Dear design office,

We are a university team of eight students. We need a small electric fixed-wing UAV for a flying competition and for our teaching workshop. We plan to build two a year. It takes off from asphalt, flies a course at about 15 m/s for at least 6 minutes and drops one load on command.

The load weighs 300 g and measures up to 44 × 72 × 55 mm. It must stay aboard if the release loses power. The take-off run should be under 40 m. The rules allow 3 kg at take-off and a 550 W motor. Please allow for a 3 g pull-up and a 5 g landing with the load aboard.

We already own the batteries: 14.8 V, 3,300 mAh, 135 × 44 × 27 mm and 316 g, with XT60 plugs. They must come out quickly between flights. We also have an autopilot of 50 × 81 × 15.5 mm.

The span may not exceed 1.7 m. With the wings off, the rest travels on a car floor of 1.6 × 0.6 m. If one wing is damaged, we want to change only that one at the field, with one hand tool. Our workshop is plain and the members are beginners at repairs, so servos and electronics must be reachable without cutting anything open.

For safety, someone standing beside the aircraft must be able to make the motor dead while the control surfaces stay live.

We can spend about €1,800 per aircraft on material, bought parts and outside work, not counting the batteries and the autopilot. With two a year, there is nothing to spread a large one-off cost over.

Kind regards,
The team's workshop lead

# The design

## What the course and the runway ask

I size everything for 2.5 kg with the load aboard, or 24.5 N.

- Pull-up at 3 g: 24.5 × 3 / 2 = 37 N on each half-wing.
- Landing at 5 g: 24.5 × 5 / 2 = 61 N on each wheel.
- Wing of 1,500 × 205 mm, 0.31 m²: at a lift coefficient of 1.2 it stalls at √(2 × 24.5 / (1.225 × 0.31 × 1.2)) = 10.4 m/s. That leaves room below 15 m/s.
- Take-off at 12.5 m/s, with half of the 23 N static thrust as the mean: 12.5² / (2 × 11.5 / 2.5) = 17 m.

## Where to put propeller, load and tail

| Choice | Taken | Rejected, and why |
|---|---|---|
| Body | Deep pod and one Ø22 carbon boom, 32 g | Pod shell carried on to the tail: 514 × 250 × 1 mm of nylon is about 130 g, well behind the balance point |
| Propeller | In front | Behind the pod: a Ø300 propeller needs two booms over 300 apart |
| Wing | Two halves on a joiner | One piece saves the joiner's 31.5 g, but one damaged side scraps it all |
| Wing core | Hollow foam | Solid: 4.4 litres at 150 kg/m³ is 660 g |
| Pod shells | Sintered nylon | Moulded laminate is lighter, but a set of moulds for two aircraft a year breaks the price aim |
| Undercarriage | Two wheels and a tail skid | A nose wheel adds a leg and a steering linkage |

The load's chute is centred at station 348, measured aft from the firewall. I expect the balance point near 353, so the drop hardly changes the trim.

## Wings that come off with one screw

Each half slides onto a 16 × 14 carbon joiner, 440 long. An aluminium tongue and one M3 screw hold it. The aileron lead has a keyed plug with slack, joined by hand before the wing goes home.

At the root face I give the joiner all the bending: 37/750 × 672²/2 = 11.1 N m, over 166 mm³, is 67 MPa. Beyond its end the 17.2 × 16.2 spar is alone: 6.9 N m over 106 mm³ is 65 MPa. Both are low for carbon tube, which bears 400 or more with its fibres mostly lengthwise.

The foam is routed from below into bays between 3 mm ribs, and a 2 mm foam skin closes it. One ply of carbon cloth, in a lower facing and two wraps, makes the closed torsion box.

## Legs that bend and do not stay bent

The axles lie 162 below the thrust line. With Ø57 wheels the Ø300 propeller clears the ground by 40 mm, pod level.

Each leg is a 20 × 3 strip. Where it leaves its root pad it sees 61 × 110.5 / 30 = 225 MPa. 7075-T6 bears about 500; a 2 mm strip would reach 505. At 5 g the legs spring by about √2 × 61 × 108.7³ / (3 × 71,700 × 45) = 11 mm, which leaves 29 under the propeller, less the tyres' squash. The inside bend radius of 18 stretches the outer face by 1.5 / 19.5 = 7.7%, close to what this sheet allows cold.

The leg prises on its two screws with 61 × 108.7 / 8.3 / 2 = 400 N each. They pull on a 6 mm plywood plate between two frames.

## A bay that holds its load without power

One servo turns a 20 mm crank, and two 48 mm links push the doors open. Shut, each link leans asin(6 / 48) = 7.2°, and the crank rests on a stop 11° past dead centre. Even the left link then pulls 20 × sin(11° − 7.2°) = 1.3 mm to the stop's side of the shaft, so a load on either door presses the crank against the stop. At 5° it would pull 0.8 mm to the other side, and a load lying mostly on the left door could open the bay.

On its way over, the crank lifts the right door's floor by up to 2.4. The chute is 45 × 74, with 58.5 of height above the doors' floors, which leaves 3.5 over the tallest load. It keeps the load off the links.

## Torque at the surfaces

The propeller's pitch speed is 0.15 × 9,000 / 60 = 22.5 m/s, a dynamic pressure of 310 Pa. Force coefficients are assumed.

| Surface | Needs, N m | Steady / peak, N m |
|---|---|---|
| Aileron, 70° up as a spoiler | 310 × 0.393 × 0.054 × 1.2 × 0.027 = 0.21 | 0.27 / 0.55 |
| Elevator, 30° | 310 × 0.53 × 0.065 × 0.7 × 0.033 = 0.25 | 0.30 / 0.60 |
| Rudder, 25° | 310 × 0.20 × 0.055 × 0.6 × 0.03 = 0.06 | 0.18 / 0.36 |

A plain 0.3 N m servo would give the elevator 0.18 steady and an aileron 0.16: too little. Those three get 0.5 N m coreless servos; the rudder and bay keep the cheaper kind.

The motor drives the propeller directly, with 0.4 N m at 9,000 rpm, or 377 W at the shaft.

## Pieces for two aircraft a year

| Family | Material | Process and what it asks |
|---|---|---|
| Pod shells, saddle, hatch, doors, tips, tail mount | PA12 | Sintered, painted; 0.85 to 1 mm skins, openings for the powder, pod divided to fit the printer |
| Frames, keels, trays, ribs | Birch plywood, 2, 3 and 6 mm | Laser-cut; flat, with tabs and slots that align the bond |
| Wing panels, ailerons | Rigid foam | Routed from both sides; hollows open downwards, R6 corners |
| Tail surfaces | 6 mm foam; spruce spar and fin post | Laser-cut, fixed leading edges routed; spruce sawn |
| Wing skin | Carbon cloth | Cut flat, laid in epoxy |
| Legs | 7075-T6 | Laser-cut, bent twice |
| Horns, links, doublers, motor mount | 6061-T6 | Laser-cut; pin and mount holes drilled or reamed |
| Propeller adapter, washer | 6061-T6 | Turned |
| Rods, skid, door wires | Stainless wire | Cut; bent where needed |

The servo board is made as a two-layer FR4 board. Carbon tubes, motor, propeller, servos, wheels, hinges and the other electronics are bought in stock sizes.

## Power, leads and air

At 550 W the pack gives 550 / 14.8 = 37 A. The speed controller takes 60 A. An arming plug with a 50 A fuse on the pod's left side breaks the motor's branch only. The servos' 5.5 V regulator and the autopilot are fed ahead of it.

A chin scoop blows on the speed controller. Air leaves by three slots and one hole at the rear, 770 mm² together. Loops in the wing and GPS leads let the saddle be laid aside.

## Building it and getting back in

Frames, keels, boom and tail are bonded and rigged in the open, then lowered into the joined belly shells. Deck, firewall, nose top and saddle follow, then legs and wings.

The magnetic hatch opens on the pack and its two straps. Eight screws free the saddle. Two more free the deck with its electronics and open the way to the bay's servo; three free the tail servos' cradle. Each aileron servo comes out on a hatch with four screws.

## Check against the brief

One change named below is not yet in the model: it still has the tail skid.

| Target | Verdict |
|---|---|
| Span 1.7 m | Met: 1.50 m |
| Wings off, 1.6 × 0.6 m | Met: 1.38 × 0.53 m |
| 3 kg at take-off | Met by addition, to be weighed: pod 547, wings 475, boom and tail 232, servos 89, undercarriage 139, motor and propeller 169, battery 316, electronics 222, load 300 = 2,489 g; epoxy in the cloth adds about 40 |
| 550 W, 14.8 V | Met: the motor is rated for just that |
| 3 g pull-up | Met in spar and joiner; the nylon saddle, its screws and the bonds to be tested |
| 5 g landing | Met in the legs; wheels, plywood and bonds to be tested, and the bay's doors under the load's 0.3 × 9.81 × 5 = 15 N |
| 15 m/s | To be tested; pitch speed 22.5 m/s |
| 6 minutes | To be tested: 80% of the pack allows a mean of 26 A |
| Run under 40 m | To be tested; about 17 m by calculation |
| Take-off from asphalt | Missed as to steering: the skid can't hold the aircraft straight before the rudder bites, so the tail wheel named below must come first |
| Load's size, held without power | Met: the chute takes the largest load, and the crank rests 11° past dead centre against the links' lean of 7.2°, so a load on either door holds it on its stop |
| Drop on command | To be tested with the largest load; the bay's servo has its own signal and swings the crank 180° to open both doors |
| Packs and autopilot | Met: both fit; the 135 × 44 pack lifts out by the hatch's opening of 154 × 72 |
| One wing changed with one tool | Met: one M3 screw |
| Access without cutting | Met: screws or magnets hold every cover, and the electronics sit on screws or foam tape; the speed controller lifts out through the battery tray |
| Motor dead, controls live | Met: the arming plug, pulled from outside, opens the motor's branch alone |
| €1,800 | Not costed; no moulds, flat plywood frames and stock tubes serve it, but material, bought parts and outside work must be priced and added up before release |

Trade-offs, and a ground hazard that stays open until the tail wheel is in:

- My first budget was 1,900 g ready to fly. The pieces add up to about 2,190 g, partly because nylon shells are heavier than laminate.
- The wheels stand 127 ahead of the wing. That guards against nosing over, but the tail is slow to rise and the aircraft may swerve on the ground. It could run into someone with the propeller turning, so a small tail wheel steered with the rudder must replace the skid before release; its grip has to be tried in taxi runs on an empty runway, and it costs some weight at the tail and the skid's drag after landing. Still to be worked out are its size, its pivot under the tail mount, and a sprung link to the tiller that keeps landing shocks off the rudder's servo.
- The wheels have no brakes. The raised ailerons help after touchdown.
- The open gap before the rudder costs some of its effect.
- The balance point must be checked before the first flight.

design.py (build123d, millimetres) builds the pieces and their assembly, and ends with product, the parts list, where each made piece names the folder of its shop programs. Its other words: bodies: what moves as one, the first standing still; joins: how the copies of a body hold; joints: a tree, each at 0 in the pose drawn; flexible: thin and springy; stops: copies that meet at the end of a range; loops: pins that close a linkage; rolls: how it runs on the floor; cables: drawn only; order: each copy with the way it comes from, and how far; show: about six seconds of the product at work; along: threaded on before the wire is fixed; in_place: wound, tied or threaded where it sits; yearly: how many are made in a year; spec: the ratings, loads, sizes and flows of such a product; drives: what moves each axis; tools: tool points with their payload. Part 1 of 4:

FILE: design.py
"""Pod-and-boom electric UAV of a university team: tractor propeller, shoulder wing, two wheels and a payload bay."""

import math
from bisect import bisect
from functools import cache
from itertools import accumulate, pairwise
from types import SimpleNamespace

from build123d import *


# The airframe's own axes: x to the left wing, y aft from the firewall's face, z up from the thrust line.
SIDES = (1, -1)  # left, right
THIN_PLY, PLY, THICK_PLY = 2, 3, 6
STRIP, THIN_STRIP, DOUBLER_THICK = 3, 2, 1.5  # aluminium sheet
GLUE, PLAY, FIT, LEAD_IN = 0.1, 0.2, 0.3, 0.4  # FIT is the room in printed and laser-cut seats
M3_HOLE, M3_SINK, M4_HOLE, PILOT, INSERT_HOLE = 3.4, 6.8, 4.5, 1.7, 4  # PILOT takes a 2.2 tapping screw
M3_BARREL, M4_BARREL, TIGHT = 4.3, 5.6, 0.05  # holes for blind nuts; interference of the pins in nylon

# Pod. Rows: station, half width, top, bottom, fullness above and below the seam (2 is an ellipse).
POD = [
    (PLY, 44, 44, -44, 2, 2),
    (30, 54, 45, -48, 2.5, 2.2),
    (70, 62, 46, -52, 3, 2.4),
    (130, 64, 45, -55, 3, 2.4),
    (190, 65, 45, -58, 3, 2.4),
    (240, 68, 44, -70, 3, 2.4),
    (290, 70, 42, -80, 2.8, 2.4),
    (350, 70, 38, -80, 2.8, 2.4),
    (410, 70, 30, -80, 2.8, 2.4),
    (480, 70, 21, -84, 2.8, 2.3),
    (540, 62, 13, -84, 2.6, 2.3),
    (580, 49, 7, -74, 2.4, 2.3),
    (602, 35, 1, -65, 2.3, 2.3),
    (612, 24, -5, -60, 2.3, 2.3),
]
WALL, LIGHT_WALL = 1, 0.85
SEAM_SLOPE = 2  # degrees, falling aft
POD_NOSE, POD_END, POD_HALF = POD[0][0], POD[-1][0], POD[6][1]
POD_JOINT, POD_LAP, CAP_JOINT = 275, 10, 594  # the shells are divided to fit the printer
CAP_LAP, LIP = 10, 4  # how far the tail cap and the upper shells reach into their neighbours
LAP_WALL, LIP_WALL = 1.6, 1.2  # the belly's lap and the lips carry the bonds
FIREWALL_D, NOSE_RING = 2 * POD[0][1], 4
SCOOP, SCOOP_WIDTH, SCOOP_FLOOR, AIR_OUTLET = (86, 110), 36, -59.5, (-14, 11)  # chin scoop: its mouth and the end of its ramp; tail hole: height, diameter
VENT_Y, VENT, VENT_PITCH = 553, (30, 8), 16  # three more outlets, where the belly rises to the tail
SEAM_SCREWS, SEAM_DROP = (300, 385), 6
TOP_SCREWS = [(60, 492, 8.5), (30, 587, 2)]  # the saddle's screws at the wing's trailing edge and on the tail cone
POST_D, POST_GRIP, POST_PILOT = 8, 3.5, 3  # each goes into a post, which the saddle fits over
SADDLE_GAP = 0.8  # at each end of the saddle; the wing's two posts locate it fore and aft, and its other screws have as much room each way
POST_FLOAT = 0.3  # the seats on the wing's posts are drawn out sideways by so much each way; the saddle's lips and lugs centre it
LUG_FACE = POD_HALF - 2.5 - PLAY  # the saddle's lugs drop past the belly's bosses
HATCH_Y, HATCH_LENGTH, HATCH_WIDTH, HATCH_LAP = 170, 164, 82, 5
HATCH_TAB, HATCH_KEY = (20, 8, 5.5), (10, 3)  # lift tab: width, reach, room under it; key: width, length
MAGNET_D, MAGNET_H, MAGNET_Z = 6, 3, 39
MAGNETS = [(s * (HATCH_WIDTH / 2 - 10), HATCH_Y + e * (HATCH_LENGTH / 2 - 10)) for s in SIDES for e in (-1, 1)]
BLISTER = [(278, 9, 48, 0, 3, 3), (284, 15, 54, 0, 3.5, 3), (300, 19, 58, 0, 4, 3), (335, 19, 55, 0, 4, 3), (355, 15, 48, 0, 3, 3), (364, 9, 41, 0, 3, 3)]
BLISTER_BASE, GPS_AT, GPS_LEAD_Y = 28, (0, 311, 42.5), 332
BLISTER_SCREWS = [(290, 39.6), (344, 36.2)]  # station, height of the seat
ARMING_AT, ARMING_PLUG, ARMING_SCREWS = (65, 129, -20), (36, 28, 20), 25  # plug: length, height, how far it stands out

# Frames and trays
NOSE_FRAME, REAR_FRAME, BOOM_FRAMES, FRAME_RIM = 62, 413, (520, 572), 6
MAIN_BAR_TOP, TAIL_FRAME_BAR = -19, (-21, -12)
BATTERY_TRAY_Z, BATTERY_TRAY_HALF, TAB, TAB_X, PRONG_X = -25, 50, 16, 22, (14, 22)
BATTERY, BATTERY_Y, STRAPS, STRAP = (44, 135, 27), 170, (137, 215), (16, 1.2)
XT60, XT60_KEY, XT60_PITCH, XT60_DEPTH = (16, 8.4), (13.5, 6), 7.2, 12
BATTERY_SOCKET_AT, STAND_D = (31, 215, 3), 6.5
CONTROLLER, CONTROLLER_AT, CONTROLLER_RAIL = (52, 30, 11), (0, 106, -42), (21, 24)
DECK_Z, DECK_HALF, DECK_SCREW_Y = -14, 60, 363
CLEAT, CLEAT_X, SCREW_HOLE = (3.5, 8, 2), 34, 2.4  # cleat: inboard of its screw, length, toe
BOARD, BOARD_AT, BOARD_HOLES, SPACER = (72, 34, 1.6), (0, 388), (64, 26), 5
HEADER_PITCH, HEADER_Y, SIGNAL_Y, SUPPLY_X = 9, 9, -12, -29.5
HEADERS = {name: (k - 2.5) * HEADER_PITCH for k, name in enumerate(["speed controller", "right aileron", "rudder", "elevator", "bay", "left aileron"])}
BOARD_SCREWS = [(s * BOARD_HOLES[0] / 2, e * BOARD_HOLES[1] / 2) for s in SIDES for e in (-1, 1)]

# Payload bay
BAY_FRONT, BAY_SHOULDER, BAY_END, BAY_HALF, DOOR_GAP = 289, 365, 408, 31, 0.4
DOOR_AXIS_Z, DOOR_HINGE, KNUCKLE_R, KNUCKLE, DOOR_WIRE = -77.2, (298, 356), 2.2, 8, 1.5
DOOR_KNUCKLES = [(DOOR_HINGE[0], DOOR_HINGE[0] + 2 * KNUCKLE), (DOOR_HINGE[1] - 2 * KNUCKLE, DOOR_HINGE[1])]
DOOR_HORN, DOOR_LINK, CRANK_BOSS = (6, -70), 48, 2  # pin's place, link's length, how far the crank holds the links off
LINK_BUSH, LINK_NUT, DOOR_LUG = (3, 2.2, 2.5), (4, 1.6, 0.6), (8, 2.4)  # the link turns on a bush; nut: flats, height, collar; lug: diameter, web
OVER_CENTRE, BAY_SWING = 11, 180  # shut, the crank lies on its stop, further past dead centre than the links lean, and a load on either door holds it there
DOOR_WEBS, DOOR_BOX, DOOR_FLOOR = (2.5, 15, 26.5), (304, 387), -74.5  # each door is a box of two cells
PAYLOAD = (44, 72, 55)  # the largest load
CHUTE_Y, CHUTE, CHUTE_FOOT = 348, (PAYLOAD[0] + 1, PAYLOAD[1] + 2), -70
PARTITIONS, CHEEK_X = [CHUTE_Y + e * (CHUTE[1] + THIN_PLY) / 2 for e in (-1, 1)], (CHUTE[0] + THIN_PLY) / 2
CHEEK_TAB, CHEEK_TABS, CHEEK_TENON = 10, (330, 362), (-51, -35)
BAY_WALL_X, BAY_WALL_FOOT, DECK_TABS, RAIL = 41, -64, (300, 350), 7
# The bay's walls run on as keels, from the gear to the boom's last frame. Where they pass each frame: foot and top
KEEL_FOOT, KEEL_TAB, KEEL_TAIL = -56, (-40, -31), [(-65, -20), (-56, -22), (-45, -27)]

# Motor and propeller
MOTOR_D, MOTOR_LENGTH, MOTOR_SHAFT = 35, 34, 5
MOTOR_HOLES = [(d / 2 * math.cos(math.radians(a)), d / 2 * math.sin(math.radians(a))) for d, a in ((25, 45), (19, 135), (25, 225), (19, 315))]  # 19 x 25 M3 motor base
MOTOR_BEARINGS, BEARING = (2.5, 22), (5, 11, 5)
MOUNT_CIRCLE, MOUNT_HUB, MOUNT_ARM = 48, 38, 10
LEAD_HOLE = (-19, 19, 14)
ADAPTER_FLANGE, ADAPTER_BOSS, ADAPTER_CIRCLE, ADAPTER_SHAFT, ADAPTER_THREAD = (24, 2.5), (14, 6), 19, (6, 24), 10  # (diameter, height); 6 mm propeller seat
ADAPTER_HOLE, ADAPTER_PILOT, PROP_WASHER_BORE = 2.7, 3.5, 6.2
PROP_HUB, PROP_PITCH, PROP_ANGLE, PROP_WASHER = (18, 9), 150, -26, (16, 3, 11)
BLADE = [(5, 13, 5, 0), (20, 25, 4.6, 0), (48, 33, 3.8, 1), (90, 26, 2.8, 0), (130, 19, 1.8, -1), (144, 15, 1.4, -2), (150, 7, 1, -5)]  # radius, chord, thickness, sweep

# Landing gear
GEAR_Y, GEAR_SEAT, GEAR_PLATE_Z, GEAR_BAY = 172, -58, -51, 45  # the plate and its bay
LEG_WIDTH, LEG_ROOT, LEG_SHOULDER, LEG_KNEE, LEG_SLOPE = 20, (15.5, 34), 26, 112, 45
LEG_BEND = 6 * STRIP  # inside radius; the hard strip is bent cold, across its rolling direction
AXLE_Z, AXLE_HOLE, LEG_TOE, GEAR_BOLT = -162, 4.2, 9, 9
DOUBLER, DOUBLER_PITCH = 96, 32
WHEEL_D, WHEEL_WIDTH, HUB_D, WHEEL_X, WHEEL_BORE = 57, 20, 28, 126, 4.1
GEAR_FRAMES = [GEAR_Y + e * (GEAR_BAY + PLY) / 2 for e in (-1, 1)]
GEAR_BOLTS = [(s * GEAR_BOLT, e * GEAR_BOLT) for s in SIDES for e in (-1, 1)]

# Wing: a flat-bottomed section after Clark Y, in chordwise u (aft from the nose) and w (up from the flat).
CHORD, INCIDENCE, WING_AT = 205, 3, (299.5, 7)  # the incidence is the flat's; the chord stands 2 degrees steeper
UPPER = [(0, 8.3), (2.6, 12.9), (10, 18.6), (20, 22.6), (41, 26.6), (61, 27.6), (82, 26.9), (102, 24.9), (123, 21.8), (143, 17.8), (164, 13), (184, 7.6), (CHORD, 1.5)]
LOWER = [UPPER[0], (2, 3.6), (5.5, 0.8), (10, 0)]
STUB, PANEL_JOINT, TIP_JOINT, HALF_SPAN = 78, 296, 692, 750
PANEL_ROOT = STUB + PLY
TIP_ROUND = [(-10, 0, 0, 1), (-5, 1.5, 4, 0.95), (-1.5, 5, 12, 0.82), (0, 9, 20, 0.64)]  # from the end: nose back, tail forward, thickness
ROOT_FAIRING = [(24, -18, -34, 1.14), (60, -7, -13, 1.05), (STUB, 0, 0, 1)]  # the blend into the pod, in the same terms
TIP_WINDOWS = [((12, 47), (3, 17)), ((74, 116), (3, 20)), ((121, 160), (3, 11.5))]
RIB_WINDOWS = [((20, 46), (4, 18)), ((120, 150), (4, 13))]
CLOTH, CLOTH_LAPS = 0.1, (23, 137)  # where the wraps' edges lie on the lower facing
SKIN, ROOF, ROOF_STEP, RIB, ROOT_WALL, CUTTER_R = 2, 2, 0.8, 3, 5, 6
PANELS = {"inner": (PANEL_ROOT, PANEL_JOINT), "outer": (PANEL_JOINT, TIP_JOINT)}
BAYS, SERVO_BAY = {"inner": 4, "outer": 6}, (PANEL_JOINT + RIB, 374)
HOLLOW_U, LEDGE = {"inner": (13, 182), "outer": (13, 140)}, (2, 3)  # the lower skin lies on a ledge before and behind the bays
SPAR_AT, SPAR, JOINER = (60, 10.7), (17.2, 16.2), (16, 14, 440)  # the spar lies on the lower skin
CHANNEL, ROOT_PIN = (101, 115, 13), (9, 9.5, 4, 20)  # lead way: u from, u to, floor; pin: u, w, diameter, length
ROOT_PIN_DEPTH, WING_PLUG, WING_PLUG_AT = 10, (11.9, 7.9, 8), (108, 8)
PLUG_FLOAT, SOCKET_BOSS, SOCKET_WAY = 1, 1.5, (9, 4.6)  # room all round the plug; the wall of the socket's boss; the way for its lead
TONGUE_AT, TONGUE, TONGUE_SCREW_X, TONGUE_SEAT = (85, 8), (16, 22, 18), 66, 23  # tongue: width, width of its head, reach
AILERON_AXIS, AILERON_END_GAP = (151, 13), 1.5  # hinged at the top
AILERON_NOSE, AILERON_GAP, AILERON_BEVEL = 3, 0.8, 30  # the nose is round about the hinge line, and bevelled under it
AILERON_HINGES = [sum(PANELS["outer"]) / 2 + (k - 1.5) * 106 for k in range(4)]
HINGE_NOTCH, HINGE_DROOP = (6, 4, 3.5), 25  # the knuckles lie in notches: width, end behind the hinge line, floor under it; the shanks slope down
PANEL_END = AILERON_AXIS[0] - AILERON_NOSE - AILERON_GAP - GLUE - CLOTH
AILERON_UP, AILERON_TOP, AILERON_DOWN = 65, 70, 20
AILERON_HORN, AILERON_RAKE, AILERON_ARM, AILERON_ARM_ANGLE = 24, 24, 22, 45  # the servo's arm stands so far aft with the aileron raised
SERVO_HATCH, SERVO_WINDOW, SERVO_HATCH_SCREWS, SERVO_HATCH_U = (62, 52, 1.2), (44, 38), (53, 42), 102

# Boom and tail
BOOM, BOOM_Z, BOOM_Y = (22, 21), -36, (510, 1126)
SOCKET_D, SOCKET_END = 25, 660
SOCKET_FLANGE, BOOM_PIN, BOOM_PINS = 36, 3, (546, 1100)  # the pins clock the tail while its bonds set
GUIDES, GUIDE_LENGTH = (512, 716, 920), 5
TAIL_SLEEVE, SADDLE_HALF, SADDLE = (1070, 1130), 18, 1.5
KEEL = [(TAIL_SLEEVE[1], SOCKET_D, 12), (1175, 34, 6), (1229, 34, 6)]  # a closed box under the saddle: station, width, corner
KEEL_WALL, KEEL_FRAME, KEEL_WINDOW = 1, 3, ((3, 15.3), 8)  # the clevises work through two windows in its end frame
STAB_Z, STAB_THICK, STAB_HALF, SPRUCE = -30, 6, 265, 6
STAB_INCIDENCE = 3  # nose up, about the elevator's hinge: it leaves the wing's chord 2 degrees of decalage
STAB_NOSE, STAB_BLEND, STAB_ROUND = [(14, 1130), (205, 1157), (STAB_HALF, 1159)], 40, 2
STAB_SCREW = (13, 1205)
ELEVATOR_Y, ELEVATOR_CHORD, ELEVATOR_THROW, ELEVATOR_HINGES = 1252, 65, 30, (-225, -75, 75, 225)
RUDDER_Y, RUDDER_CHORD, RUDDER_THROW, RUDDER_HINGES, RUDDER_FOOT = 1239, 58, 25, (23, 103, 183), (-12, 17)
FIN_THICK, FIN_TOP, FIN_BLEND, FIN_ROUND, FIN_TAB = 6, 203, 12, 2, 1165
FIN_POST, FIN_SOCKET = 8, (-36, -13)  # the post's chord; its socket's floor and mouth
FIN_CHEEK = (1.5, 4)  # a strip on each side of the fin's root: wall, height over the stabiliser
FIN_SEAT = FIN_THICK + FIT + 2 * FIN_CHEEK[0]
STAB_TOP, STAB_BOTTOM = STAB_Z + STAB_THICK / 2, STAB_Z - STAB_THICK / 2
FIN_NOSE = [(1131, -15), (1157, 15), (1160, 112), (1181, FIN_TOP)]
SKID_WIRE, SKID_Z, SKID_HOOK, SKID_STRAP_Y, SKID_SCREW_X = 2.5, BOOM_Z - 16, 1142, 1158, 6.5
SKID = [(0, SKID_HOOK, SKID_Z + 6), (0, SKID_HOOK, SKID_Z), (0, 1180, SKID_Z), (0, 1222, -104), (0, 1238, -100)]

# Controls
SERVO, SERVO_OFFSET, SERVO_SCREWS, SERVO_LUG, SPLINE = (23, 12, 28), 5.5, 28, (-10, -8), (4.8, 3.5, 20)  # 23 x 12 micro servo pocket
SERVO_SEAT, ARM_PLANE, ARM_THICK, TAIL_HORN, TAIL_ARM, CRANK = 4.5, 4, 2, 12, 10, 20
PIN_D, PIN_LENGTH, CRANK_PIN_LENGTH, PIVOT, EYE = 2, 6, 10, 2.2, 2.05  # EYE is reamed, for the clevis pins
CLEVIS_LENGTH, CLEVIS_SLOT, CLEVIS_GRIP = 18, 11, 5
HINGE_GAP, HINGE_D, HINGE_LEAF, HINGE_DEPTH, ELEVATOR_NOSE = 3, 3, 15, 16, -0.8
HORN_FOOT, HORN_TAB = 20, (6, 34, 5)  # tab: from, to (aft of the hinge line), depth
WIRE, WIRE_BEND = 2, 4
ROD_WIRE, ROD_THREAD = 1.8, (2, 8)  # M2 is rolled up from the first wire size over its pitch diameter of 1.74
ROD_X, ROD_JOG, ROD_SLEEVE = 4.5, (7, 20, 22), (5, 4)  # jog: across, along, straight behind it
ROD_Z = STAB_Z - TAIL_HORN * (1 + math.cos(math.radians(ELEVATOR_THROW))) / 2
ELEVATOR_SERVO_Y, RUDDER_SERVO_Y, RUDDER_POST_Z = 478, 442, 15
ELEVATOR_SWING = math.degrees(math.asin(TAIL_HORN / TAIL_ARM * math.sin(math.radians(ELEVATOR_THROW))))  # of its servo's arm, each way
ELEVATOR_SERVO_Z, RUDDER_SERVO_X = ROD_Z + TAIL_ARM * (1 + math.cos(math.radians(ELEVATOR_SWING))) / 2, ROD_JOG[0] - TAIL_HORN + TAIL_ARM
CRADLE_SCREWS, CRADLE_Z, CRADLE_ARM = [(1, 451.5), (1, 493.5), (-1, 424)], KEEL_TAIL[0][0] + RAIL, 10  # side, station


def block(x, y, z, mode=Mode.ADD):
    """A box between two values on each axis."""
    low, size = zip(*[(min(pair), abs(pair[1] - pair[0])) for pair in (x, y, z)])
    add(Solid.make_box(*size, Plane(low)), mode=mode)


def peg(d, start, way, length, mode=Mode.ADD):
    add(Solid.make_cylinder(d / 2, length, Plane(start, z_dir=way)), mode=mode)


def bore(d, start, way, length):
    peg(d, start, way, length, Mode.SUBTRACT)


def drill(d, start, way, length):
    """A blind hole that ends in the drill's point."""
    bore(d, start, way, length)
    add(Solid.make_cone(d / 2, 0, 0.3 * d, Plane(Vector(start) + Vector(way) * length, z_dir=way)), mode=Mode.SUBTRACT)


def slot(d, start, way, length, mode=Mode.SUBTRACT, taper=0, stretch=(0, SADDLE_GAP, 0)):
    """A hole or boss that is drawn out by `stretch` each way: fore and aft by the saddle's gap, as a rule."""
    with BuildSketch(Plane(start, x_dir=stretch, z_dir=way)) as shape:
        SlotCenterToCenter(2 * Vector(stretch).length, d)
    extrude(shape.sketch, length, taper=taper, mode=mode)


def lead_in(d, mouth, way):
    add(Solid.make_cone(d / 2 + LEAD_IN, d / 2, LEAD_IN, Plane(mouth, z_dir=way)), mode=Mode.SUBTRACT)


def window(x, y, radius=0, mode=Mode.SUBTRACT):
    """A rectangle between two values on each axis of a sketch."""
    with Locations((sum(x) / 2, sum(y) / 2)):
        size = abs(x[1] - x[0]), abs(y[1] - y[0])
        RectangleRounded(*size, radius, mode=mode) if radius else Rectangle(*size, mode=mode)


def holes(d, places):
    with Locations(*places):
        Circle(d / 2, mode=Mode.SUBTRACT)


def about(middle, size):
    return middle - size / 2, middle + size / 2


def place(origin, z=(0, 0, 1), x=None):
    return Location(Plane(origin, x_dir=x, z_dir=z))


def seam(y):
    return -y * math.tan(math.radians(SEAM_SLOPE))


def rise(y):
    """How much higher the stabiliser lies at station y than at its hinge."""
    return (ELEVATOR_Y - y) * math.tan(math.radians(STAB_INCIDENCE))


def blend(rows, y):
    """The row at station y, on curves that pass through the given rows and never overshoot them."""
    rates = [[(v - u) / (b[0] - a[0]) for u, v in zip(a, b)] for a, b in pairwise(rows)]
    slopes = [rates[0], *([2 * p * q / (p + q) if p * q > 0 else 0 for p, q in zip(a, b)] for a, b in pairwise(rates)), rates[-1]]
    k = min(max(bisect([row[0] for row in rows], y) - 1, 0), len(rows) - 2)
    step = rows[k + 1][0] - rows[k][0]
    t = (y - rows[k][0]) / step
    return [(1 + 2 * t) * (1 - t) ** 2 * a + t * (1 - t) ** 2 * step * p + t * t * (3 - 2 * t) * b + t * t * (t - 1) * step * q
            for a, b, p, q in zip(rows[k], rows[k + 1], slopes[k], slopes[k + 1])][1:]


def inside(rows, y, wall):
    """The row at station y, one wall further in."""
    half, top, bottom, *fullness = blend(rows, y)
    inward = [wall * math.hypot(1, b - a) for a, b in zip(blend(rows, y - 0.5), blend(rows, y + 0.5))]
    return half - inward[0], top - inward[1], bottom + inward[2], *fullness


def arch(half, base, crown, fullness):
    """Half a superellipse in the XY plane, from (half, base) over the crown to (-half, base)."""
    turns = [k * math.pi / 400 for k in range(1, 400)]
    fine = [(half * math.copysign(abs(math.cos(t)) ** (2 / fullness), math.cos(t)), base + (crown - base) * math.sin(t) ** (2 / fullness)) for t in turns]
    fine = [(half, base), *fine, (-half, base)]
    run = [0, *accumulate(math.dist(a, b) for a, b in pairwise(fine))]
    spots = [(bisect(run, s := run[-1] * k / 12) - 1, s) for k in range(1, 12)]
    points = [fine[0], *(Vector(fine[i]) + (Vector(fine[i + 1]) - fine[i]) * ((s - run[i]) / (run[i + 1] - run[i])) for i, s in spots), fine[-1]]
    ways = [Vector(0, math.copysign(run[-1] / 12, way * (crown - base))) for way in (1, -1)]
    return Edge.make_spline(points, ways, parameters=list(range(13)), scale=False)


def outline(row, base, side):
    """A cross-section: its upper (1) or lower (-1) half, or both (0)."""
    half, top, bottom, above, below = row
    halves = {1: arch(half, base, top, above), -1: arch(half, base, bottom, below)}
    return Wire([halves[side], Edge.make_line((-half, base), (half, base))] if side else halves.values())


@cache
def hull(y0, y1, side, wall=0, blister=False):
    """The pod (or its blister) between two stations. With a wall it is the room inside, which reaches 1 past the seam."""
    rows, count = BLISTER if blister else POD, max(round((y1 - y0) / (4 if blister else 10)), 6)
    stations = [y0 + (y1 - y0) * k / count for k in range(count + 1)]
    base = lambda y: (BLISTER_BASE if blister else seam(y)) - side * bool(wall)
    return Solid.make_loft([Plane.XZ.offset(-y) * outline(inside(rows, y, wall), base(y), side) for y in stations])


@cache
def shell(y0, y1, side):
    return hull(y0, y1, side).cut(hull(y0 - 1, y1 + 1, side, WALL))


def frame_face(y, side=0, rim=0):
    """What fits into the pod over a frame's thickness at station y, less a rim."""
    front, back = (inside(POD, end, WALL + PLAY) for end in about(y, PLY))
    half, top, bottom = min(front[0], back[0]), min(front[1], back[1]), max(front[2], back[2])
    return Face(outline((half - rim, top - rim, bottom + rim, min(front[3], back[3]), min(front[4], back[4])), seam(y), side))


def belly_floor(x, y):
    """The height of the belly's inside, with room for glue."""
    half, _, bottom, _, fullness = inside(POD, y, WALL + PLAY)
    base = seam(y) + 1
    return base + (bottom - base) * (1 - (x / half) ** fullness) ** (1 / fullness)


def lips(start, end, gaps=()):
    """The joggle along an upper shell's edges, which lies inside the belly's rim; gaps are (station, length)"""
    def section(s, y):
        skin, outer, inner = (inside(POD, y, wall)[0] for wall in (WALL / 2, WALL + PLAY, WALL + PLAY + LIP_WALL))
        return Wire.make_polygon([(s * x, y, seam(y) + z) for x, z in ((skin, FIT), (skin, 3.5), (inner, 1), (inner - FIT, -LIP), (outer - FIT, -LIP), (outer, FIT))])

    ends = [start, *(y for gap in sorted(gaps) for y in about(*gap)), end]
    runs = [(a, b, max(round((b - a) / 12), 6)) for a, b in zip(ends[::2], ends[1::2])]
    return [Solid.make_loft([section(s, a + (b - a) * k / count) for k in range(count + 1)]) for a, b, count in runs for s in SIDES]


def lip_notches(y):
    """Where the nose top's lips come down past the frame at station y."""
    edge = inside(POD, y - PLY / 2, WALL + PLAY + LIP_WALL)[0] - FIT - PLAY
    for s in SIDES:
        window((s * edge, s * POD_HALF), (seam(y) - LIP - FIT, POD_HALF))


def surfaces(nose=0, tail=0, thickness=1):
    """The wing's upper surface and its chin, both from the nose. Shortened and thinned, they round the tip."""
    middle = lambda u: UPPER[0][1] + (UPPER[-1][1] / 2 - UPPER[0][1]) * u / CHORD
    fit = lambda u, w: Vector(nose + u * (CHORD - nose - tail) / CHORD, middle(u) + (w - middle(u)) * thickness)
    upper, lower, heel = [fit(*p) for p in UPPER], [fit(*p) for p in LOWER], fit(CHORD, 0)
    return (Edge.make_spline(upper, [Vector(0, 1), (upper[-1] - upper[-2]).normalized()], scale=False),
            Edge.make_spline(lower, [Vector(0, -1), (heel - lower[-1]).normalized()], scale=False), heel)


def airfoil(*rounding):
    upper, chin, heel = surfaces(*rounding)
    return Face(Wire([chin, Edge.make_line(chin @ 1, heel), Edge.make_line(heel, upper @ 1), upper]))


def airfoil_room(wall, *rounding):
    """The section one wall further in; the trailing edge stays solid."""
    upper, chin, tail = surfaces(*rounding)
    along = lambda edge, turn, ts: Edge.make_spline([edge @ t + (edge % t).rotate(Axis.Z, turn) * wall for t in ts])
    upper, chin = along(upper, -90, [0.94 * (k / 16) ** 2 for k in range(17)]), along(chin, 90, [k / 6 for k in range(7)])
    heel = chin @ 1 + (tail + (0, wall) - chin @ 1) * (((upper @ 1).X - (chin @ 1).X) / (tail.X - (chin @ 1).X))
    return Face(Wire([chin, Edge.make_line(chin @ 1, heel), Edge.make_line(heel, upper @ 1), upper]))


def bays(panel):
    """Where each hollow bay of a wing panel begins and ends, along the span."""
    start = PANEL_ROOT + ROOT_WALL if panel == "inner" else SERVO_BAY[1] + RIB
    pitch = (PANELS[panel][1] - start) / BAYS[panel]
    return [SERVO_BAY] * (panel == "outer") + [(start + k * pitch, start + (k + 1) * pitch - RIB) for k in range(BAYS[panel])]


@cache
def pockets(panel):
    """The steps by which a bay's roof follows the upper surface, widest first: u from, u to, floor."""
    (front, back), upper, steps = HOLLOW_U[panel], surfaces()[0], []
    points = [upper @ (k / 1000) for k in range(1001)]
    floor = round(max(w for _, w in UPPER) - ROOF - ROOF_STEP / 4, 1)
    while not steps or steps[0][1] < back:
        under = [p.X for p in points if p.Y >= floor + ROOF]
        steps.insert(0, (max(math.ceil(under[0]), front), min(math.floor(under[-1]), back), floor))
        floor = round(floor - ROOF_STEP, 1)
    return steps


def rebate(panel):
    return HOLLOW_U[panel][0] - LEDGE[0], HOLLOW_U[panel][1] + LEDGE[1]


def pushrod_path(length):
    """A tail rod steps sideways before its horn."""
    across, along, straight = ROD_JOG
    return [(0, 0, 0), (length - straight - along, 0, 0), (length - straight, across, 0), (length, across, 0)]


def hanging(angle):
    """The direction so many degrees aft of straight down."""
    return Vector(0, 0, -1).rotate(Axis.X, angle)


def linkage(frame, shaft, axis, case, arm, radius, horn, jog=0, horn_axis=None):
    """Places a servo and its pushrod. Its arm is shorter than the horn, and both stand square to the rod at mid-travel."""
    shaft, axis, arm, horn = (Vector(v) for v in (shaft, axis, arm, horn))
    top, pin = shaft - axis * ARM_PLANE, shaft + arm * radius
    run = horn - pin - Vector(jog, 0, 0)
    way, reach = run.normalized(), CLEVIS_LENGTH - CLEVIS_GRIP
    return SimpleNamespace(
        case=frame * place(top, axis, case), arm=frame * place(top, axis, arm), length=round(run.length - 2 * reach),
        clevises=[frame * place(pin, axis, way), frame * place(horn, horn_axis or axis, -way)],
        rod=frame * place(pin + way * reach, way.cross(Vector(jog or 1, 0, 0)), way))


# Places in the airframe
WING = Pos(0, *WING_AT) * Rot(X=-INCIDENCE)
FORWARD = Rot(X=90)  # a piece's z points to the nose, its y up
SIDEWAYS = Location(Plane.YZ)  # a piece's z points to the left, its x aft, its y up
MOTOR = FORWARD * Pos(0, 0, STRIP)
ROTOR = MOTOR * Rot(Z=PROP_ANGLE)
ADAPTER = ROTOR * Pos(0, 0, MOTOR_LENGTH)
AILERON = WING * Pos(0, *AILERON_AXIS) * Rot(X=AILERON_UP)
STAB = Pos(0, ELEVATOR_Y, STAB_Z) * Rot(X=-STAB_INCIDENCE) * Pos(0, -ELEVATOR_Y, -STAB_Z)
ELEVATOR = STAB * Pos(0, ELEVATOR_Y, STAB_Z) * Rot(X=-ELEVATOR_THROW)
FIN_END, STAB_END = RUDDER_Y - HINGE_GAP, ELEVATOR_Y - HINGE_GAP
POST_FRONT = FIN_END - FIN_POST
FIN_SOCKET_Y = POST_FRONT - FIT / 2 - FIN_CHEEK[0], STAB_END - SPRUCE - FIT
HINGE_SHANK = Vector(0, 1, 0).rotate(Axis.X, -HINGE_DROOP)
SERVO_BAY_X = sum(SERVO_BAY) / 2
SERVO_TOP_X = -10  # the servo's top, from the middle of its hatch
AILERON_HORN_X = SERVO_BAY_X + SERVO_TOP_X - ARM_PLANE
ELEVATOR_HORN_X = ROD_X + ROD_JOG[0]
AILERON_DRIVES = [linkage(WING, (s * AILERON_HORN_X, SERVO_HATCH_U - SERVO_OFFSET, SKIN + SERVO[1] / 2), (-s, 0, 0), (0, -1, 0), hanging(AILERON_ARM_ANGLE), AILERON_ARM,
                          Vector(s * AILERON_HORN_X, *AILERON_AXIS) + hanging(AILERON_UP - AILERON_RAKE) * AILERON_HORN) for s in SIDES]
ELEVATOR_DRIVE = linkage(Location(), (ROD_X, ELEVATOR_SERVO_Y, ELEVATOR_SERVO_Z), (-1, 0, 0), (0, 1, 0), hanging(-ELEVATOR_SWING), TAIL_ARM,
                         Vector(ELEVATOR_HORN_X, ELEVATOR_Y, STAB_Z) + hanging(-ELEVATOR_THROW) * TAIL_HORN, ROD_JOG[0])
RUDDER_DRIVE = linkage(Location(), (RUDDER_SERVO_X, RUDDER_SERVO_Y, ROD_Z), (0, 0, 1), (0, 1, 0), (-1, 0, 0), TAIL_ARM, (-TAIL_HORN, RUDDER_Y, ROD_Z), -ROD_JOG[0], (0, 0, -1))
LINKAGES = [*AILERON_DRIVES, ELEVATOR_DRIVE, RUDDER_DRIVE]
SERVO_HOLES = [(x, 0) for x in about(-SERVO_OFFSET, SERVO_SCREWS)]
RUDDER_POST = [(0, 0, ROD_Z - 6), (0, 0, RUDDER_POST_Z), (0, 31, RUDDER_POST_Z)]

CRANK_WAY = Vector(0, 0, 1).rotate(Axis.Y, -OVER_CENTRE)
CRANK_PIN_Z = DOOR_HORN[1] + math.sqrt(DOOR_LINK**2 - DOOR_HORN[0] ** 2)
BAY_SHAFT = Vector(0, POD_JOINT + PLY / 2 + SERVO_SEAT - SERVO_LUG[0], CRANK_PIN_Z) - CRANK_WAY * CRANK
BAY_DRIVE = SimpleNamespace(case=place(BAY_SHAFT, (0, 1, 0), (-1, 0, 0)), arm=place(BAY_SHAFT, (0, 1, 0), CRANK_WAY))
LINK_Y = {s: BAY_SHAFT.Y + ARM_PLANE + ARM_THICK / 2 + CRANK_BOSS + PLAY + k * (THIN_STRIP + PLAY) for k, s in enumerate(SIDES)}
DOOR_LUGS = {s: Vector(s * DOOR_HORN[0], LINK_Y[s] + THIN_STRIP + PLAY, DOOR_HORN[1]) for s in SIDES}  # on their front faces
SERVOS = [*LINKAGES, BAY_DRIVE]
SERVO_SCREW_PLACES = [drive.case * Pos(x, y, SERVO_LUG[1]) for drive in SERVOS for x, y in SERVO_HOLES]
WING_POSTS, CAP_POSTS = ([Vector(s * x, y, z - POST_GRIP) for s in SIDES] for x, y, z in TOP_SCREWS)  # their tops

LEG_DROP = (LEG_KNEE - LEG_SHOULDER) * math.tan(math.radians(LEG_SLOPE))
LEG_MIDDLE = Pos((LEG_SHOULDER + LEG_KNEE) / 2, 0, -LEG_DROP / 2) * Rot(Y=LEG_SLOPE)
DOUBLER_SCREWS = [(k * DOUBLER_PITCH, 0) for k in (-1, 0, 1)]


def ground_angle():
    """The attitude at which the wheels and the heel of the skid touch one plane."""
    before, heel, after = (Vector(p) for p in SKID[-3:])
    arms = (before - heel).normalized(), (after - heel).normalized()
    centre = heel + (arms[0] + arms[1]).normalized() * WIRE_BEND / math.sin(math.radians(arms[0].get_angle(arms[1]) / 2))
    aft, up = centre.Y - GEAR_Y, centre.Z - AXLE_Z
    return math.degrees(math.atan2(up, aft) + math.asin((WHEEL_D / 2 - WIRE_BEND - SKID_WIRE / 2) / math.hypot(aft, up)))


POSE = Pos(0, 0, WHEEL_D / 2) * Rot(X=-ground_angle()) * Pos(0, -GEAR_Y, -AXLE_Z)


def firewall(d, backer):
    with BuildPart() as part:
        with BuildSketch():
            Circle(d / 2)
            holes(LEAD_HOLE[2], [LEAD_HOLE[:2]])
            holes(10, [(0, 0)])  # clears the motor's shaft
            with PolarLocations(MOUNT_CIRCLE / 2, 4):
                Circle(M3_BARREL / 2, mode=Mode.SUBTRACT)
            if backer:
                holes(LEAD_HOLE[2] + 4, [(-LEAD_HOLE[0], LEAD_HOLE[1])])
                for s in SIDES:
                    window((s * (PRONG_X[0] - FIT / 2), s * (PRONG_X[1] + FIT / 2)), about(BATTERY_TRAY_Z - THIN_PLY / 2, THIN_PLY + FIT))
        extrude(amount=PLY)
    return part.part


def make_firewall():
    return firewall(FIREWALL_D, False)


def make_firewall_backer():
    """The firewall's rear layer: a spigot in the nose's ring, mortised on the battery tray's prongs"""
    return firewall(FIREWALL_D - 2 * NOSE_RING - FIT, True)


def nose_ring(side):
    """Half of the flange that the firewall is bonded to."""
    with BuildPart() as ring:
        with BuildSketch(Plane.XZ.offset(-POD_NOSE)):
            Circle(FIREWALL_D / 2 - WALL / 2)
            Circle(FIREWALL_D / 2 - NOSE_RING, mode=Mode.SUBTRACT)
        extrude(amount=-2)
        split(bisect_by=Plane.XY.rotated((-SEAM_SLOPE, 0, 0)), keep=Keep.TOP if side > 0 else Keep.BOTTOM)
    return ring.part


def hatch_prism(inset):
    with BuildPart() as prism:
        with BuildSketch(Plane.XY.offset(10)), Locations((0, HATCH_Y)):
            RectangleRounded(HATCH_WIDTH - 2 * inset, HATCH_LENGTH - 2 * inset, 10.5 - inset)
        extrude(amount=50)
    return prism.part


def make_nose_top():
    edge, floor = HATCH_WIDTH / 2 - HATCH_LAP + 0.5, MAGNET_Z - MAGNET_H - 1.3
    with BuildPart() as shelves:  # they hold the hatch's magnets
        for x, y in MAGNETS:
            s = math.copysign(1, x)
            block((s * edge, s * (edge + 2)), about(y, 9), (floor, 50))
            block((x - s * 4.5, s * edge), about(y, 9), (floor, MAGNET_Z - GLUE))
            bore(MAGNET_D + FIT, (x, y, MAGNET_Z), (0, 0, -1), MAGNET_H + GLUE)
        add(hull(POD_NOSE, POD_JOINT, 1, WALL / 2), mode=Mode.INTERSECT)
    with BuildPart() as part:
        add(shell(POD_NOSE, POD_JOINT, 1))
        add(hatch_prism(HATCH_LAP), mode=Mode.SUBTRACT)
        block(about(0, HATCH_KEY[0] + 2 * FIT), about(HATCH_Y - HATCH_LENGTH / 2 + HATCH_LAP, 2 * (HATCH_KEY[1] + FIT)), (MAGNET_Z, 50), Mode.SUBTRACT)
        add([nose_ring(1), shelves.part, *lips(20, POD_JOINT - POD_LAP - 2)])
    return part.part


def make_hatch():
    """A finger lifts it by the tab at its rear edge. Its key fits the front only, and the front and rear magnets face opposite ways"""
    ends, (front, back) = about(HATCH_Y, HATCH_LENGTH + 20), about(HATCH_Y, HATCH_LENGTH)
    width, reach, room = HATCH_TAB
    with BuildPart() as fittings:
        for x, y in MAGNETS:  # the bosses locate it in the corners of the opening
            peg(9, (x, y, MAGNET_Z), (0, 0, 1), 12)
        block(about(0, 2 * MAGNETS[1][0] - 8), about(MAGNETS[1][1], 2), (MAGNET_Z + 0.5, 50))
        block(about(0, HATCH_KEY[0]), about(front + HATCH_LAP, 2 * HATCH_KEY[1]), (MAGNET_Z + 3, 50))
        add(hull(*ends, 1, -WALL / 2), mode=Mode.INTERSECT)
        with BuildSketch(Plane.YZ):
            Polygon(*[(back + y, blend(POD, back + y)[1] + z) for y, z in ((-14, 0.4), (-2, 0.4), (reach, room), (reach - 1, room + 2), (-14, 1.2))], align=None)
        extrude(amount=width / 2, both=True)
    with BuildPart() as part:
        add(hull(*ends, 1, -LIGHT_WALL - GLUE))
        add(hatch_prism(0), mode=Mode.INTERSECT)
        add(hull(*ends, 1, -GLUE), mode=Mode.SUBTRACT)
        add(fittings.part)
        for x, y in MAGNETS:
            bore(MAGNET_D + FIT, (x, y, MAGNET_Z), (0, 0, 1), MAGNET_H)
    return part.part


def scoop(wall):
    """The chin scoop's duct, grown by a wall; its floor ramps up into the belly."""
    mouth, end = SCOOP
    roof, skin = CONTROLLER_AT[2] - 4, inside(POD, end, 2 * WALL)[2]
    with BuildPart() as duct:
        with BuildSketch(Plane.YZ):
            Polygon((mouth, roof), (mouth, SCOOP_FLOOR - wall), (end + 8, skin + 2 - wall), (end + 8, roof), align=None)
        extrude(amount=SCOOP_WIDTH / 2 + wall, both=True)
        fillet(duct.edges().filter_by(Plane.YZ).group_by(SortBy.LENGTH)[-1], 2 + wall)
    return duct.part


def make_nose_belly():
    x, y, z = ARMING_AT
    with BuildPart() as rails:  # they hold the speed controller clear, in the scoop's jet
        for s in SIDES:
            block((s * CONTROLLER_RAIL[0], s * CONTROLLER_RAIL[1]), about(CONTROLLER_AT[1], CONTROLLER[1] - 4), (SCOOP_FLOOR, CONTROLLER_AT[2]))
        add(hull(NOSE_FRAME, GEAR_Y, -1, WALL / 2), mode=Mode.INTERSECT)
    with BuildPart() as seats:
        with BuildSketch(Plane.YZ.offset(x)), Locations((y, z)):  # for the arming socket
            RectangleRounded(*ARMING_PLUG[:2], 4)
        extrude(amount=-18)
        add(scoop(WALL))
        add(hull(NOSE_FRAME, GEAR_Y, -1, WALL / 2), mode=Mode.SUBTRACT)
        for end in about(y, ARMING_SCREWS):
            peg(6, (x - 1, end, z), (-1, 0, 0), 6)
        # For the legs, with two ribs that bear on the gear plate
        block(about(0, 2 * LEG_SHOULDER - 4), about(GEAR_Y, GEAR_BAY - 4), (GEAR_SEAT, GEAR_SEAT + 4.5))
        for y_rib in about(GEAR_Y, 2 * GEAR_BOLT):
            block(about(0, 2 * LEG_SHOULDER - 4), about(y_rib, 10), (GEAR_SEAT, GEAR_PLATE_Z))
    with BuildPart() as openings:
        for end in about(y, ARMING_SCREWS):
            peg(PILOT, (x, end, z), (-1, 0, 0), 8)
        block((x - 16, x), about(y, XT60[0] + 2 * PLAY), about(z, XT60[1] + 2 * PLAY))
        block(about(0, 2 * LEG_KNEE), about(GEAR_Y, GEAR_BAY - 4), (GEAR_SEAT - 10, GEAR_SEAT))
        for dx, dy in GEAR_BOLTS:
            peg(M4_HOLE, (dx, GEAR_Y + dy, GEAR_SEAT), (0, 0, 1), 10)
        add(scoop(0))
    with BuildPart() as part:
        add([shell(POD_NOSE, POD_JOINT, -1), nose_ring(-1), seats.part, rails.part])
        add(openings.part, mode=Mode.SUBTRACT)
    return part.part


def bay_prism(inset):
    """The opening in the belly: straight sides for the hinges, and an elliptical end."""
    half = BAY_HALF + DOOR_GAP / 2 - inset
    with BuildPart() as prism:
        with BuildSketch(Plane.XY.offset(DOOR_AXIS_Z - 10)):
            with BuildLine():
                Polyline((-half, BAY_SHOULDER), (-half, BAY_FRONT + inset), (half, BAY_FRONT + inset), (half, BAY_SHOULDER))
                add(Pos(0, BAY_SHOULDER) * Edge.make_ellipse(half, BAY_END - BAY_SHOULDER - inset, start_angle=0, end_angle=180))
            make_face()
        extrude(amount=22)
    return prism.part


def make_rear_belly():
    start, end = DOOR_HINGE[0] - DOOR_GAP, DOOR_HINGE[1] + DOOR_GAP
    with BuildPart() as opening:
        add(bay_prism(0))
        for s in SIDES:
            for front, back in DOOR_KNUCKLES:
                peg(2 * (KNUCKLE_R + DOOR_GAP), (s * BAY_HALF, front - DOOR_GAP, DOOR_AXIS_Z), (0, 1, 0), back - front + 2 * DOOR_GAP)
        with BuildSketch(Plane.XY.offset(-70)), Locations((0, VENT_Y)), GridLocations(VENT_PITCH, 0, 3, 1):
            SlotOverall(*VENT, rotation=90)
        extrude(amount=-20)
    with BuildPart() as webs:  # they carry the posts for the saddle's screws
        for s, top in zip(SIDES, WING_POSTS):
            block((top.X, s * POD_HALF), about(top.Y, 2.4), (seam(top.Y) - 20, seam(top.Y) - FIT))
        add(hull(REAR_FRAME, CAP_JOINT, -1, WALL / 2), mode=Mode.INTERSECT)
    with BuildPart() as bosses:
        for s, top in zip(SIDES, WING_POSTS):
            for y in (start - KNUCKLE, end):
                peg(2 * KNUCKLE_R, (s * BAY_HALF, y, DOOR_AXIS_Z), (0, 1, 0), KNUCKLE)
                block((s * (BAY_HALF + 0.5), s * (BAY_HALF + 3)), (y, y + KNUCKLE), (DOOR_AXIS_Z, DOOR_AXIS_Z + 4))
            for y in SEAM_SCREWS:
                peg(9, (s * (POD_HALF + 0.3), y, seam(y) - SEAM_DROP), (-s, 0, 0), 2.8)
            peg(POST_D, top, (0, 0, -1), top.Z - seam(top.Y) + 10)
    with BuildPart() as drillings:
        for s, top in zip(SIDES, WING_POSTS):
            peg(DOOR_WIRE + FIT, (s * BAY_HALF, start - KNUCKLE, DOOR_AXIS_Z), (0, 1, 0), end - start + 2 * KNUCKLE)
            for y in SEAM_SCREWS:
                slot(M3_HOLE, (s * (POD_HALF + 1), y, seam(y) - SEAM_DROP), (-s, 0, 0), 5, Mode.ADD)
            peg(INSERT_HOLE, top, (0, 0, -1), top.Z - seam(top.Y) + 21)
    with BuildPart() as lap:  # bonded into the nose
        add([hull(POD_JOINT - POD_LAP, POD_JOINT + 1, -1, WALL + PLAY), hull(POD_JOINT, POD_JOINT + 4, -1, WALL / 2)])
        split(bisect_by=Plane.XY.offset(seam(POD_JOINT) - 1), keep=Keep.BOTTOM)
        add(hull(POD_JOINT - POD_LAP - 1, POD_JOINT + 5, -1, WALL + PLAY + LAP_WALL), mode=Mode.SUBTRACT)
    with BuildPart() as part:
        add(shell(POD_JOINT, CAP_JOINT, -1))
        add(opening.part, mode=Mode.SUBTRACT)
        add([bosses.part, webs.part, lap.part])
        add(drillings.part, mode=Mode.SUBTRACT)
    return part.part


def bay_door(s):
    start, end = DOOR_HINGE
    lug_front, lug_back = DOOR_LUGS[s].Y, DOOR_BOX[0] + 3
    with BuildPart() as box:  # the payload lies on its floor, and the link holds it up by the lug
        for x in DOOR_WEBS:
            block(about(s * x, LIGHT_WALL), DOOR_BOX, (DOOR_AXIS_Z - 5, DOOR_FLOOR))
        block((s * DOOR_WEBS[0], s * DOOR_WEBS[-1]), DOOR_BOX, (DOOR_FLOOR - LIGHT_WALL, DOOR_FLOOR))
        with BuildSketch(Plane.XZ.offset(-lug_front)), Locations((s * DOOR_HORN[0], DOOR_HORN[1])):
            Rectangle(DOOR_LUG[0], 12, align=(Align.CENTER, Align.MAX))
            Circle(DOOR_LUG[0] / 2)
            Circle((PIN_D + FIT) / 2, mode=Mode.SUBTRACT)
        extrude(amount=lug_front - lug_back)
        with BuildSketch(Plane.XZ.offset(-lug_back)), Locations((s * DOOR_HORN[0], DOOR_HORN[1])):  # trap for the link's lock nut
            RegularPolygon((LINK_NUT[0] + FIT) / 2, 6, major_radius=False)
        extrude(amount=lug_back - lug_front - DOOR_LUG[1], mode=Mode.SUBTRACT)
        add(hull(POD_JOINT, REAR_FRAME, -1, WALL / 2), mode=Mode.INTERSECT)
    with BuildPart() as part:
        add([shell(POD_JOINT, CAP_JOINT, -1), box.part])
        add(bay_prism(DOOR_GAP), mode=Mode.INTERSECT)
        split(bisect_by=Plane.YZ.offset(s * DOOR_GAP / 2), keep=Keep.TOP if s > 0 else Keep.BOTTOM)
        for y, way in ((start, -1), (end, 1)):
            block(about(s * BAY_HALF, 2 * (KNUCKLE_R + DOOR_GAP)), (y, y + way * (KNUCKLE + 2 * DOOR_GAP)), about(DOOR_AXIS_Z, 20), Mode.SUBTRACT)
        for front, back in DOOR_KNUCKLES:
            peg(2 * KNUCKLE_R, (s * BAY_HALF, front, DOOR_AXIS_Z), (0, 1, 0), back - front)
        bore(DOOR_WIRE + FIT, (s * BAY_HALF, start, DOOR_AXIS_Z), (0, 1, 0), end - start)
    return part.part


def make_left_door():
    return bay_door(1)


def make_right_door():
    return bay_door(-1)


def stub(s, wall=0):
    """A wing's stub, which swells into the pod. With a wall it is the room inside."""
    start, end = ROOT_FAIRING[0][0] - wall, STUB - 1.5 * bool(wall)
    stations = [start + (end - start) * k / 9 for k in range(10)]
    section = lambda x: airfoil_room(wall, *blend(ROOT_FAIRING, x)) if wall else airfoil(*blend(ROOT_FAIRING, x))
    return WING * Solid.make_loft([Plane.YZ.offset(s * x) * section(x).outer_wire() for x in stations])

def make_wing_saddle():
    """The pod's rear top, with the stubs that the wings plug into. Eight screws take it off."""
    (u, w), (plug_u, plug_w), plug_back = TONGUE_AT, WING_PLUG_AT, STUB - WING_PLUG[2]
    seat_d, (_, post_y, _) = POST_D + 2 * PLAY + 2.2, TOP_SCREWS[0]
    posts = [*((top, (POST_FLOAT, 0, 0)) for top in WING_POSTS), *((top, (0, SADDLE_GAP, 0)) for top in CAP_POSTS)]
    with BuildPart() as seats:
        for top, stretch in posts:
            slot(seat_d, top, (0, 0, 1), 12, Mode.ADD, stretch=stretch)
        add(hull(REAR_FRAME, CAP_JOINT, 1, WALL / 2), mode=Mode.INTERSECT)
        for top, stretch in posts:
            slot(seat_d, top - (0, 0, POST_PILOT), (0, 0, 1), POST_PILOT + POST_GRIP, Mode.ADD, stretch=stretch)
    with BuildPart() as fittings:  # in the wing's axes
        for s in SIDES:
            block((s * (STUB - TONGUE[2] - 1.5), s * (STUB - 1)), about(u, TONGUE[0] + 3), (w - 1.5, w + STRIP + 1.5))
            peg(8.5, (s * TONGUE_SCREW_X, u, w), (0, 0, 1), TONGUE_SEAT + 3.5 - w)
            peg(SPAR[0] + 3, (s * (STUB - 1), *SPAR_AT), (-s, 0, 0), 7)
            peg(ROOT_PIN[2] + 3, (s * (STUB - 1), *ROOT_PIN[:2]), (-s, 0, 0), 7)
            # The socket is bonded into a boss and stands on its shoulder; a web ties the boss to the tongue's
            boss = (s * (plug_back - SOCKET_BOSS), s * (STUB - 1))
            block(boss, *(about(middle, size + FIT + 2 * SOCKET_BOSS) for middle, size in zip(WING_PLUG_AT, WING_PLUG)))
            block(boss, (u, plug_u), about(w + STRIP / 2, SOCKET_BOSS))
    with BuildPart() as ways:
        for s in SIDES:
            block((s * (STUB - TONGUE[2] - 0.5), s * STUB), about(u, TONGUE[0] + 2 * PLAY), (w - 2 * PLAY, w + STRIP))
            peg(M3_HOLE, (s * TONGUE_SCREW_X, u, w - 2), (0, 0, 1), TONGUE_SEAT)
            peg(6.2, (s * TONGUE_SCREW_X, u, TONGUE_SEAT), (0, 0, 1), 8)
            peg(ROOT_PIN[2] + FIT, (s * STUB, *ROOT_PIN[:2]), (-s, 0, 0), 9)
            block((s * (plug_back - 2 * SOCKET_BOSS), s * plug_back), about(plug_u, SOCKET_WAY[0]), about(plug_w, SOCKET_WAY[1]))
            with BuildSketch(Plane.YZ.offset(s * plug_back)), Locations(WING_PLUG_AT):
                RectangleRounded(WING_PLUG[0] + FIT, WING_PLUG[1] + FIT, 2)
            extrude(amount=s * WING_PLUG[2])
        peg(SPAR[0] + FIT, (-STUB, *SPAR_AT), (1, 0, 0), 2 * STUB)
        for s in SIDES:
            with BuildSketch(Plane.YZ.offset(s * STUB)):
                for span, height in RIB_WINDOWS:
                    window(span, height, 3, Mode.ADD)
            extrude(amount=-s * 2)
    with BuildPart() as lugs:  # inside the belly's rim
        for s in SIDES:
            for y in SEAM_SCREWS:
                block((s * (LUG_FACE - 5), s * LUG_FACE), about(y, 10), (seam(y) - SEAM_DROP - 5, seam(y) + 6))
                block((s * LUG_FACE, s * (POD_HALF - 0.5)), about(y, 10), (seam(y) + 0.7, seam(y) + 6))
                bore(INSERT_HOLE, (s * LUG_FACE, y, seam(y) - SEAM_DROP), (-s, 0, 0), 5)
        block(about(0, 28), about(GPS_AT[1], 28), (GPS_AT[2] - 3, GPS_AT[2]))  # and the GPS's seat
        for y, z in BLISTER_SCREWS:
            peg(7, (0, y, z), (0, 0, 1), 1.6)
    with BuildPart() as part:
        add(hull(POD_JOINT + SADDLE_GAP, CAP_JOINT - SADDLE_GAP, 1))
        add([stub(s) for s in SIDES])
        add(hull(POD_JOINT - 1, CAP_JOINT + 1, 1, WALL), mode=Mode.SUBTRACT)
        add([stub(s, LIGHT_WALL) for s in SIDES], mode=Mode.SUBTRACT)
        add([WING * fittings.part, lugs.part, seats.part])
        add(lips(SEAM_SCREWS[0] + 7, BOOM_FRAMES[1] - PLY, [(SEAM_SCREWS[1], 14), (REAR_FRAME, PLY + 2), (post_y, 6), (BOOM_FRAMES[0], PLY + 2)]))
        for top, stretch in posts:
            slot(POST_D + 2 * PLAY, top, (0, 0, -1), POST_PILOT, stretch=stretch)
            slot(POST_D + 2 * (PLAY + LEAD_IN), top - (0, 0, POST_PILOT), (0, 0, 1), LEAD_IN, taper=45, stretch=stretch)
            slot(M3_HOLE, top, (0, 0, 1), POST_GRIP, stretch=stretch)
            slot(6.2, top + (0, 0, POST_GRIP), (0, 0, 1), 10, stretch=stretch)
        add(WING * ways.part, mode=Mode.SUBTRACT)
        for s in SIDES:
            for d, at in ((SPAR[0] + FIT, SPAR_AT), (ROOT_PIN[2] + FIT, ROOT_PIN[:2])):
                lead_in(d, (WING * Pos(s * STUB, *at)).position, (-s, 0, 0))
        bore(7, (0, GPS_LEAD_Y, 30), (0, 0, 1), 15)
        for y, z in BLISTER_SCREWS:
            bore(2.5, (0, y, z), (0, 0, 1), 5)
    return part.part


def make_blister():
    front, back = BLISTER[0][0], BLISTER[-1][0]
    with BuildPart() as part:
        add(hull(front, back, 1, blister=True))
        add(hull(front + LIGHT_WALL, back - LIGHT_WALL, 1, LIGHT_WALL, blister=True), mode=Mode.SUBTRACT)
        for y, z in BLISTER_SCREWS:
            peg(6, (0, y, z), (0, 0, 1), blend(BLISTER, y)[1] - LIGHT_WALL * 0.8 - z)
            bore(PILOT, (0, y, z), (0, 0, 1), 8)
        add(hull(POD_JOINT, REAR_FRAME, 1, -GLUE / 2), mode=Mode.SUBTRACT)
    return part.part


def seat_plate():
    """A plate behind a servo's lugs, in the servo's axes"""
    with BuildPart() as seat:
        with BuildSketch(Plane.XY.offset(SERVO_LUG[0])):
            window(about(-SERVO_OFFSET, SERVO_SCREWS + 8), about(0, SERVO[1] + 7), mode=Mode.ADD)
            window(about(-SERVO_OFFSET, SERVO[0] + 2 * PLAY), about(0, SERVO[1] + 2 * PLAY))
            holes(PILOT, SERVO_HOLES)
        extrude(amount=-SERVO_SEAT)
    return seat.part


def make_servo_seat():
    """The bay servo's seat, with the post that stops its crank past dead centre"""
    back, flank = SERVO_LUG[0] - SERVO_SEAT, (-8.5, -2.5)
    with BuildPart() as stop:  # along the crank
        block((SERVO[1] / 2 + 2, CRANK + 2.5), flank, (back, SERVO_LUG[0]))
        block(about(CRANK, 5), flank, (back, ARM_PLANE + ARM_THICK / 2))
    with BuildPart() as part:
        add([seat_plate(), Rot(Z=90 - OVER_CENTRE) * stop.part])
    return part.part


def make_servo_cradle():
    """It carries the two tail servos, and lifts out with them after three screws"""
    top, sill = ROD_Z - ARM_PLANE + SERVO_LUG[0], ELEVATOR_SERVO_Z - SERVO[1] / 2 - PLAY
    inner, outer = (ROD_X + ARM_PLANE - SERVO_LUG[0] + x for x in (0, SERVO_SEAT))
    stations = [y for _, y in CRADLE_SCREWS]
    with BuildPart() as part:
        add([drive.case * seat_plate() for drive in (ELEVATOR_DRIVE, RUDDER_DRIVE)])
        block((RUDDER_SERVO_X + SERVO[1] / 2 + 2, outer), (min(stations), max(stations)), (CRADLE_Z, top))
        for y, way in zip(about(ELEVATOR_SERVO_Y - SERVO_OFFSET, SERVO_SCREWS + 8), (1, -1)):
            block((inner, outer), (y, y + way * 6), (top, sill))
            with BuildSketch(Plane.XZ.offset(-y)):
                Polygon((outer, top), (CLEAT_X + 2, top), (outer, sill), align=None)
            extrude(amount=-way * 2)
        for s, y in CRADLE_SCREWS:
            block((outer if s > 0 else RUDDER_SERVO_X - SERVO[1] / 2 - 1, s * (CLEAT_X + 4.5)), about(y, CRADLE_ARM), (CRADLE_Z, top))
            bore(SCREW_HOLE, (s * CLEAT_X, y, CRADLE_Z), (0, 0, 1), THIN_PLY)
            bore(5, (s * CLEAT_X, y, CRADLE_Z + THIN_PLY), (0, 0, 1), 2)
    return part.part


def make_cleat():
    """About its screw, from its top. Bonded to a keel's rail, it hooks under it"""
    (inboard, length, toe), wall = CLEAT, BAY_WALL_X - PLY / 2 - CLEAT_X
    with BuildPart() as part:
        block((-inboard, wall - GLUE), about(0, length), (-RAIL - toe, 0))
        block((-inboard, wall + PLY), about(0, length), (-RAIL - toe, -RAIL - GLUE))
        bore(PILOT, (0, 0, 0), (0, 0, -1), RAIL + toe)
    return part.part


def make_socket_stand():
    """From the battery tray's underside; its posts pass through the tray and hold the battery's socket upright"""
    height = BATTERY_SOCKET_AT[2] - BATTERY_TRAY_Z + THIN_PLY
    with BuildPart() as part:
        with BuildSketch():
            RectangleRounded(ARMING_SCREWS + 8, 11, 2)
        extrude(amount=-1.6)
        for x in about(0, ARMING_SCREWS):
            peg(STAND_D, (x, 0, 0), (0, 0, 1), height)
            bore(PILOT, (x, 0, height), (0, 0, -1), 7)
    return part.part
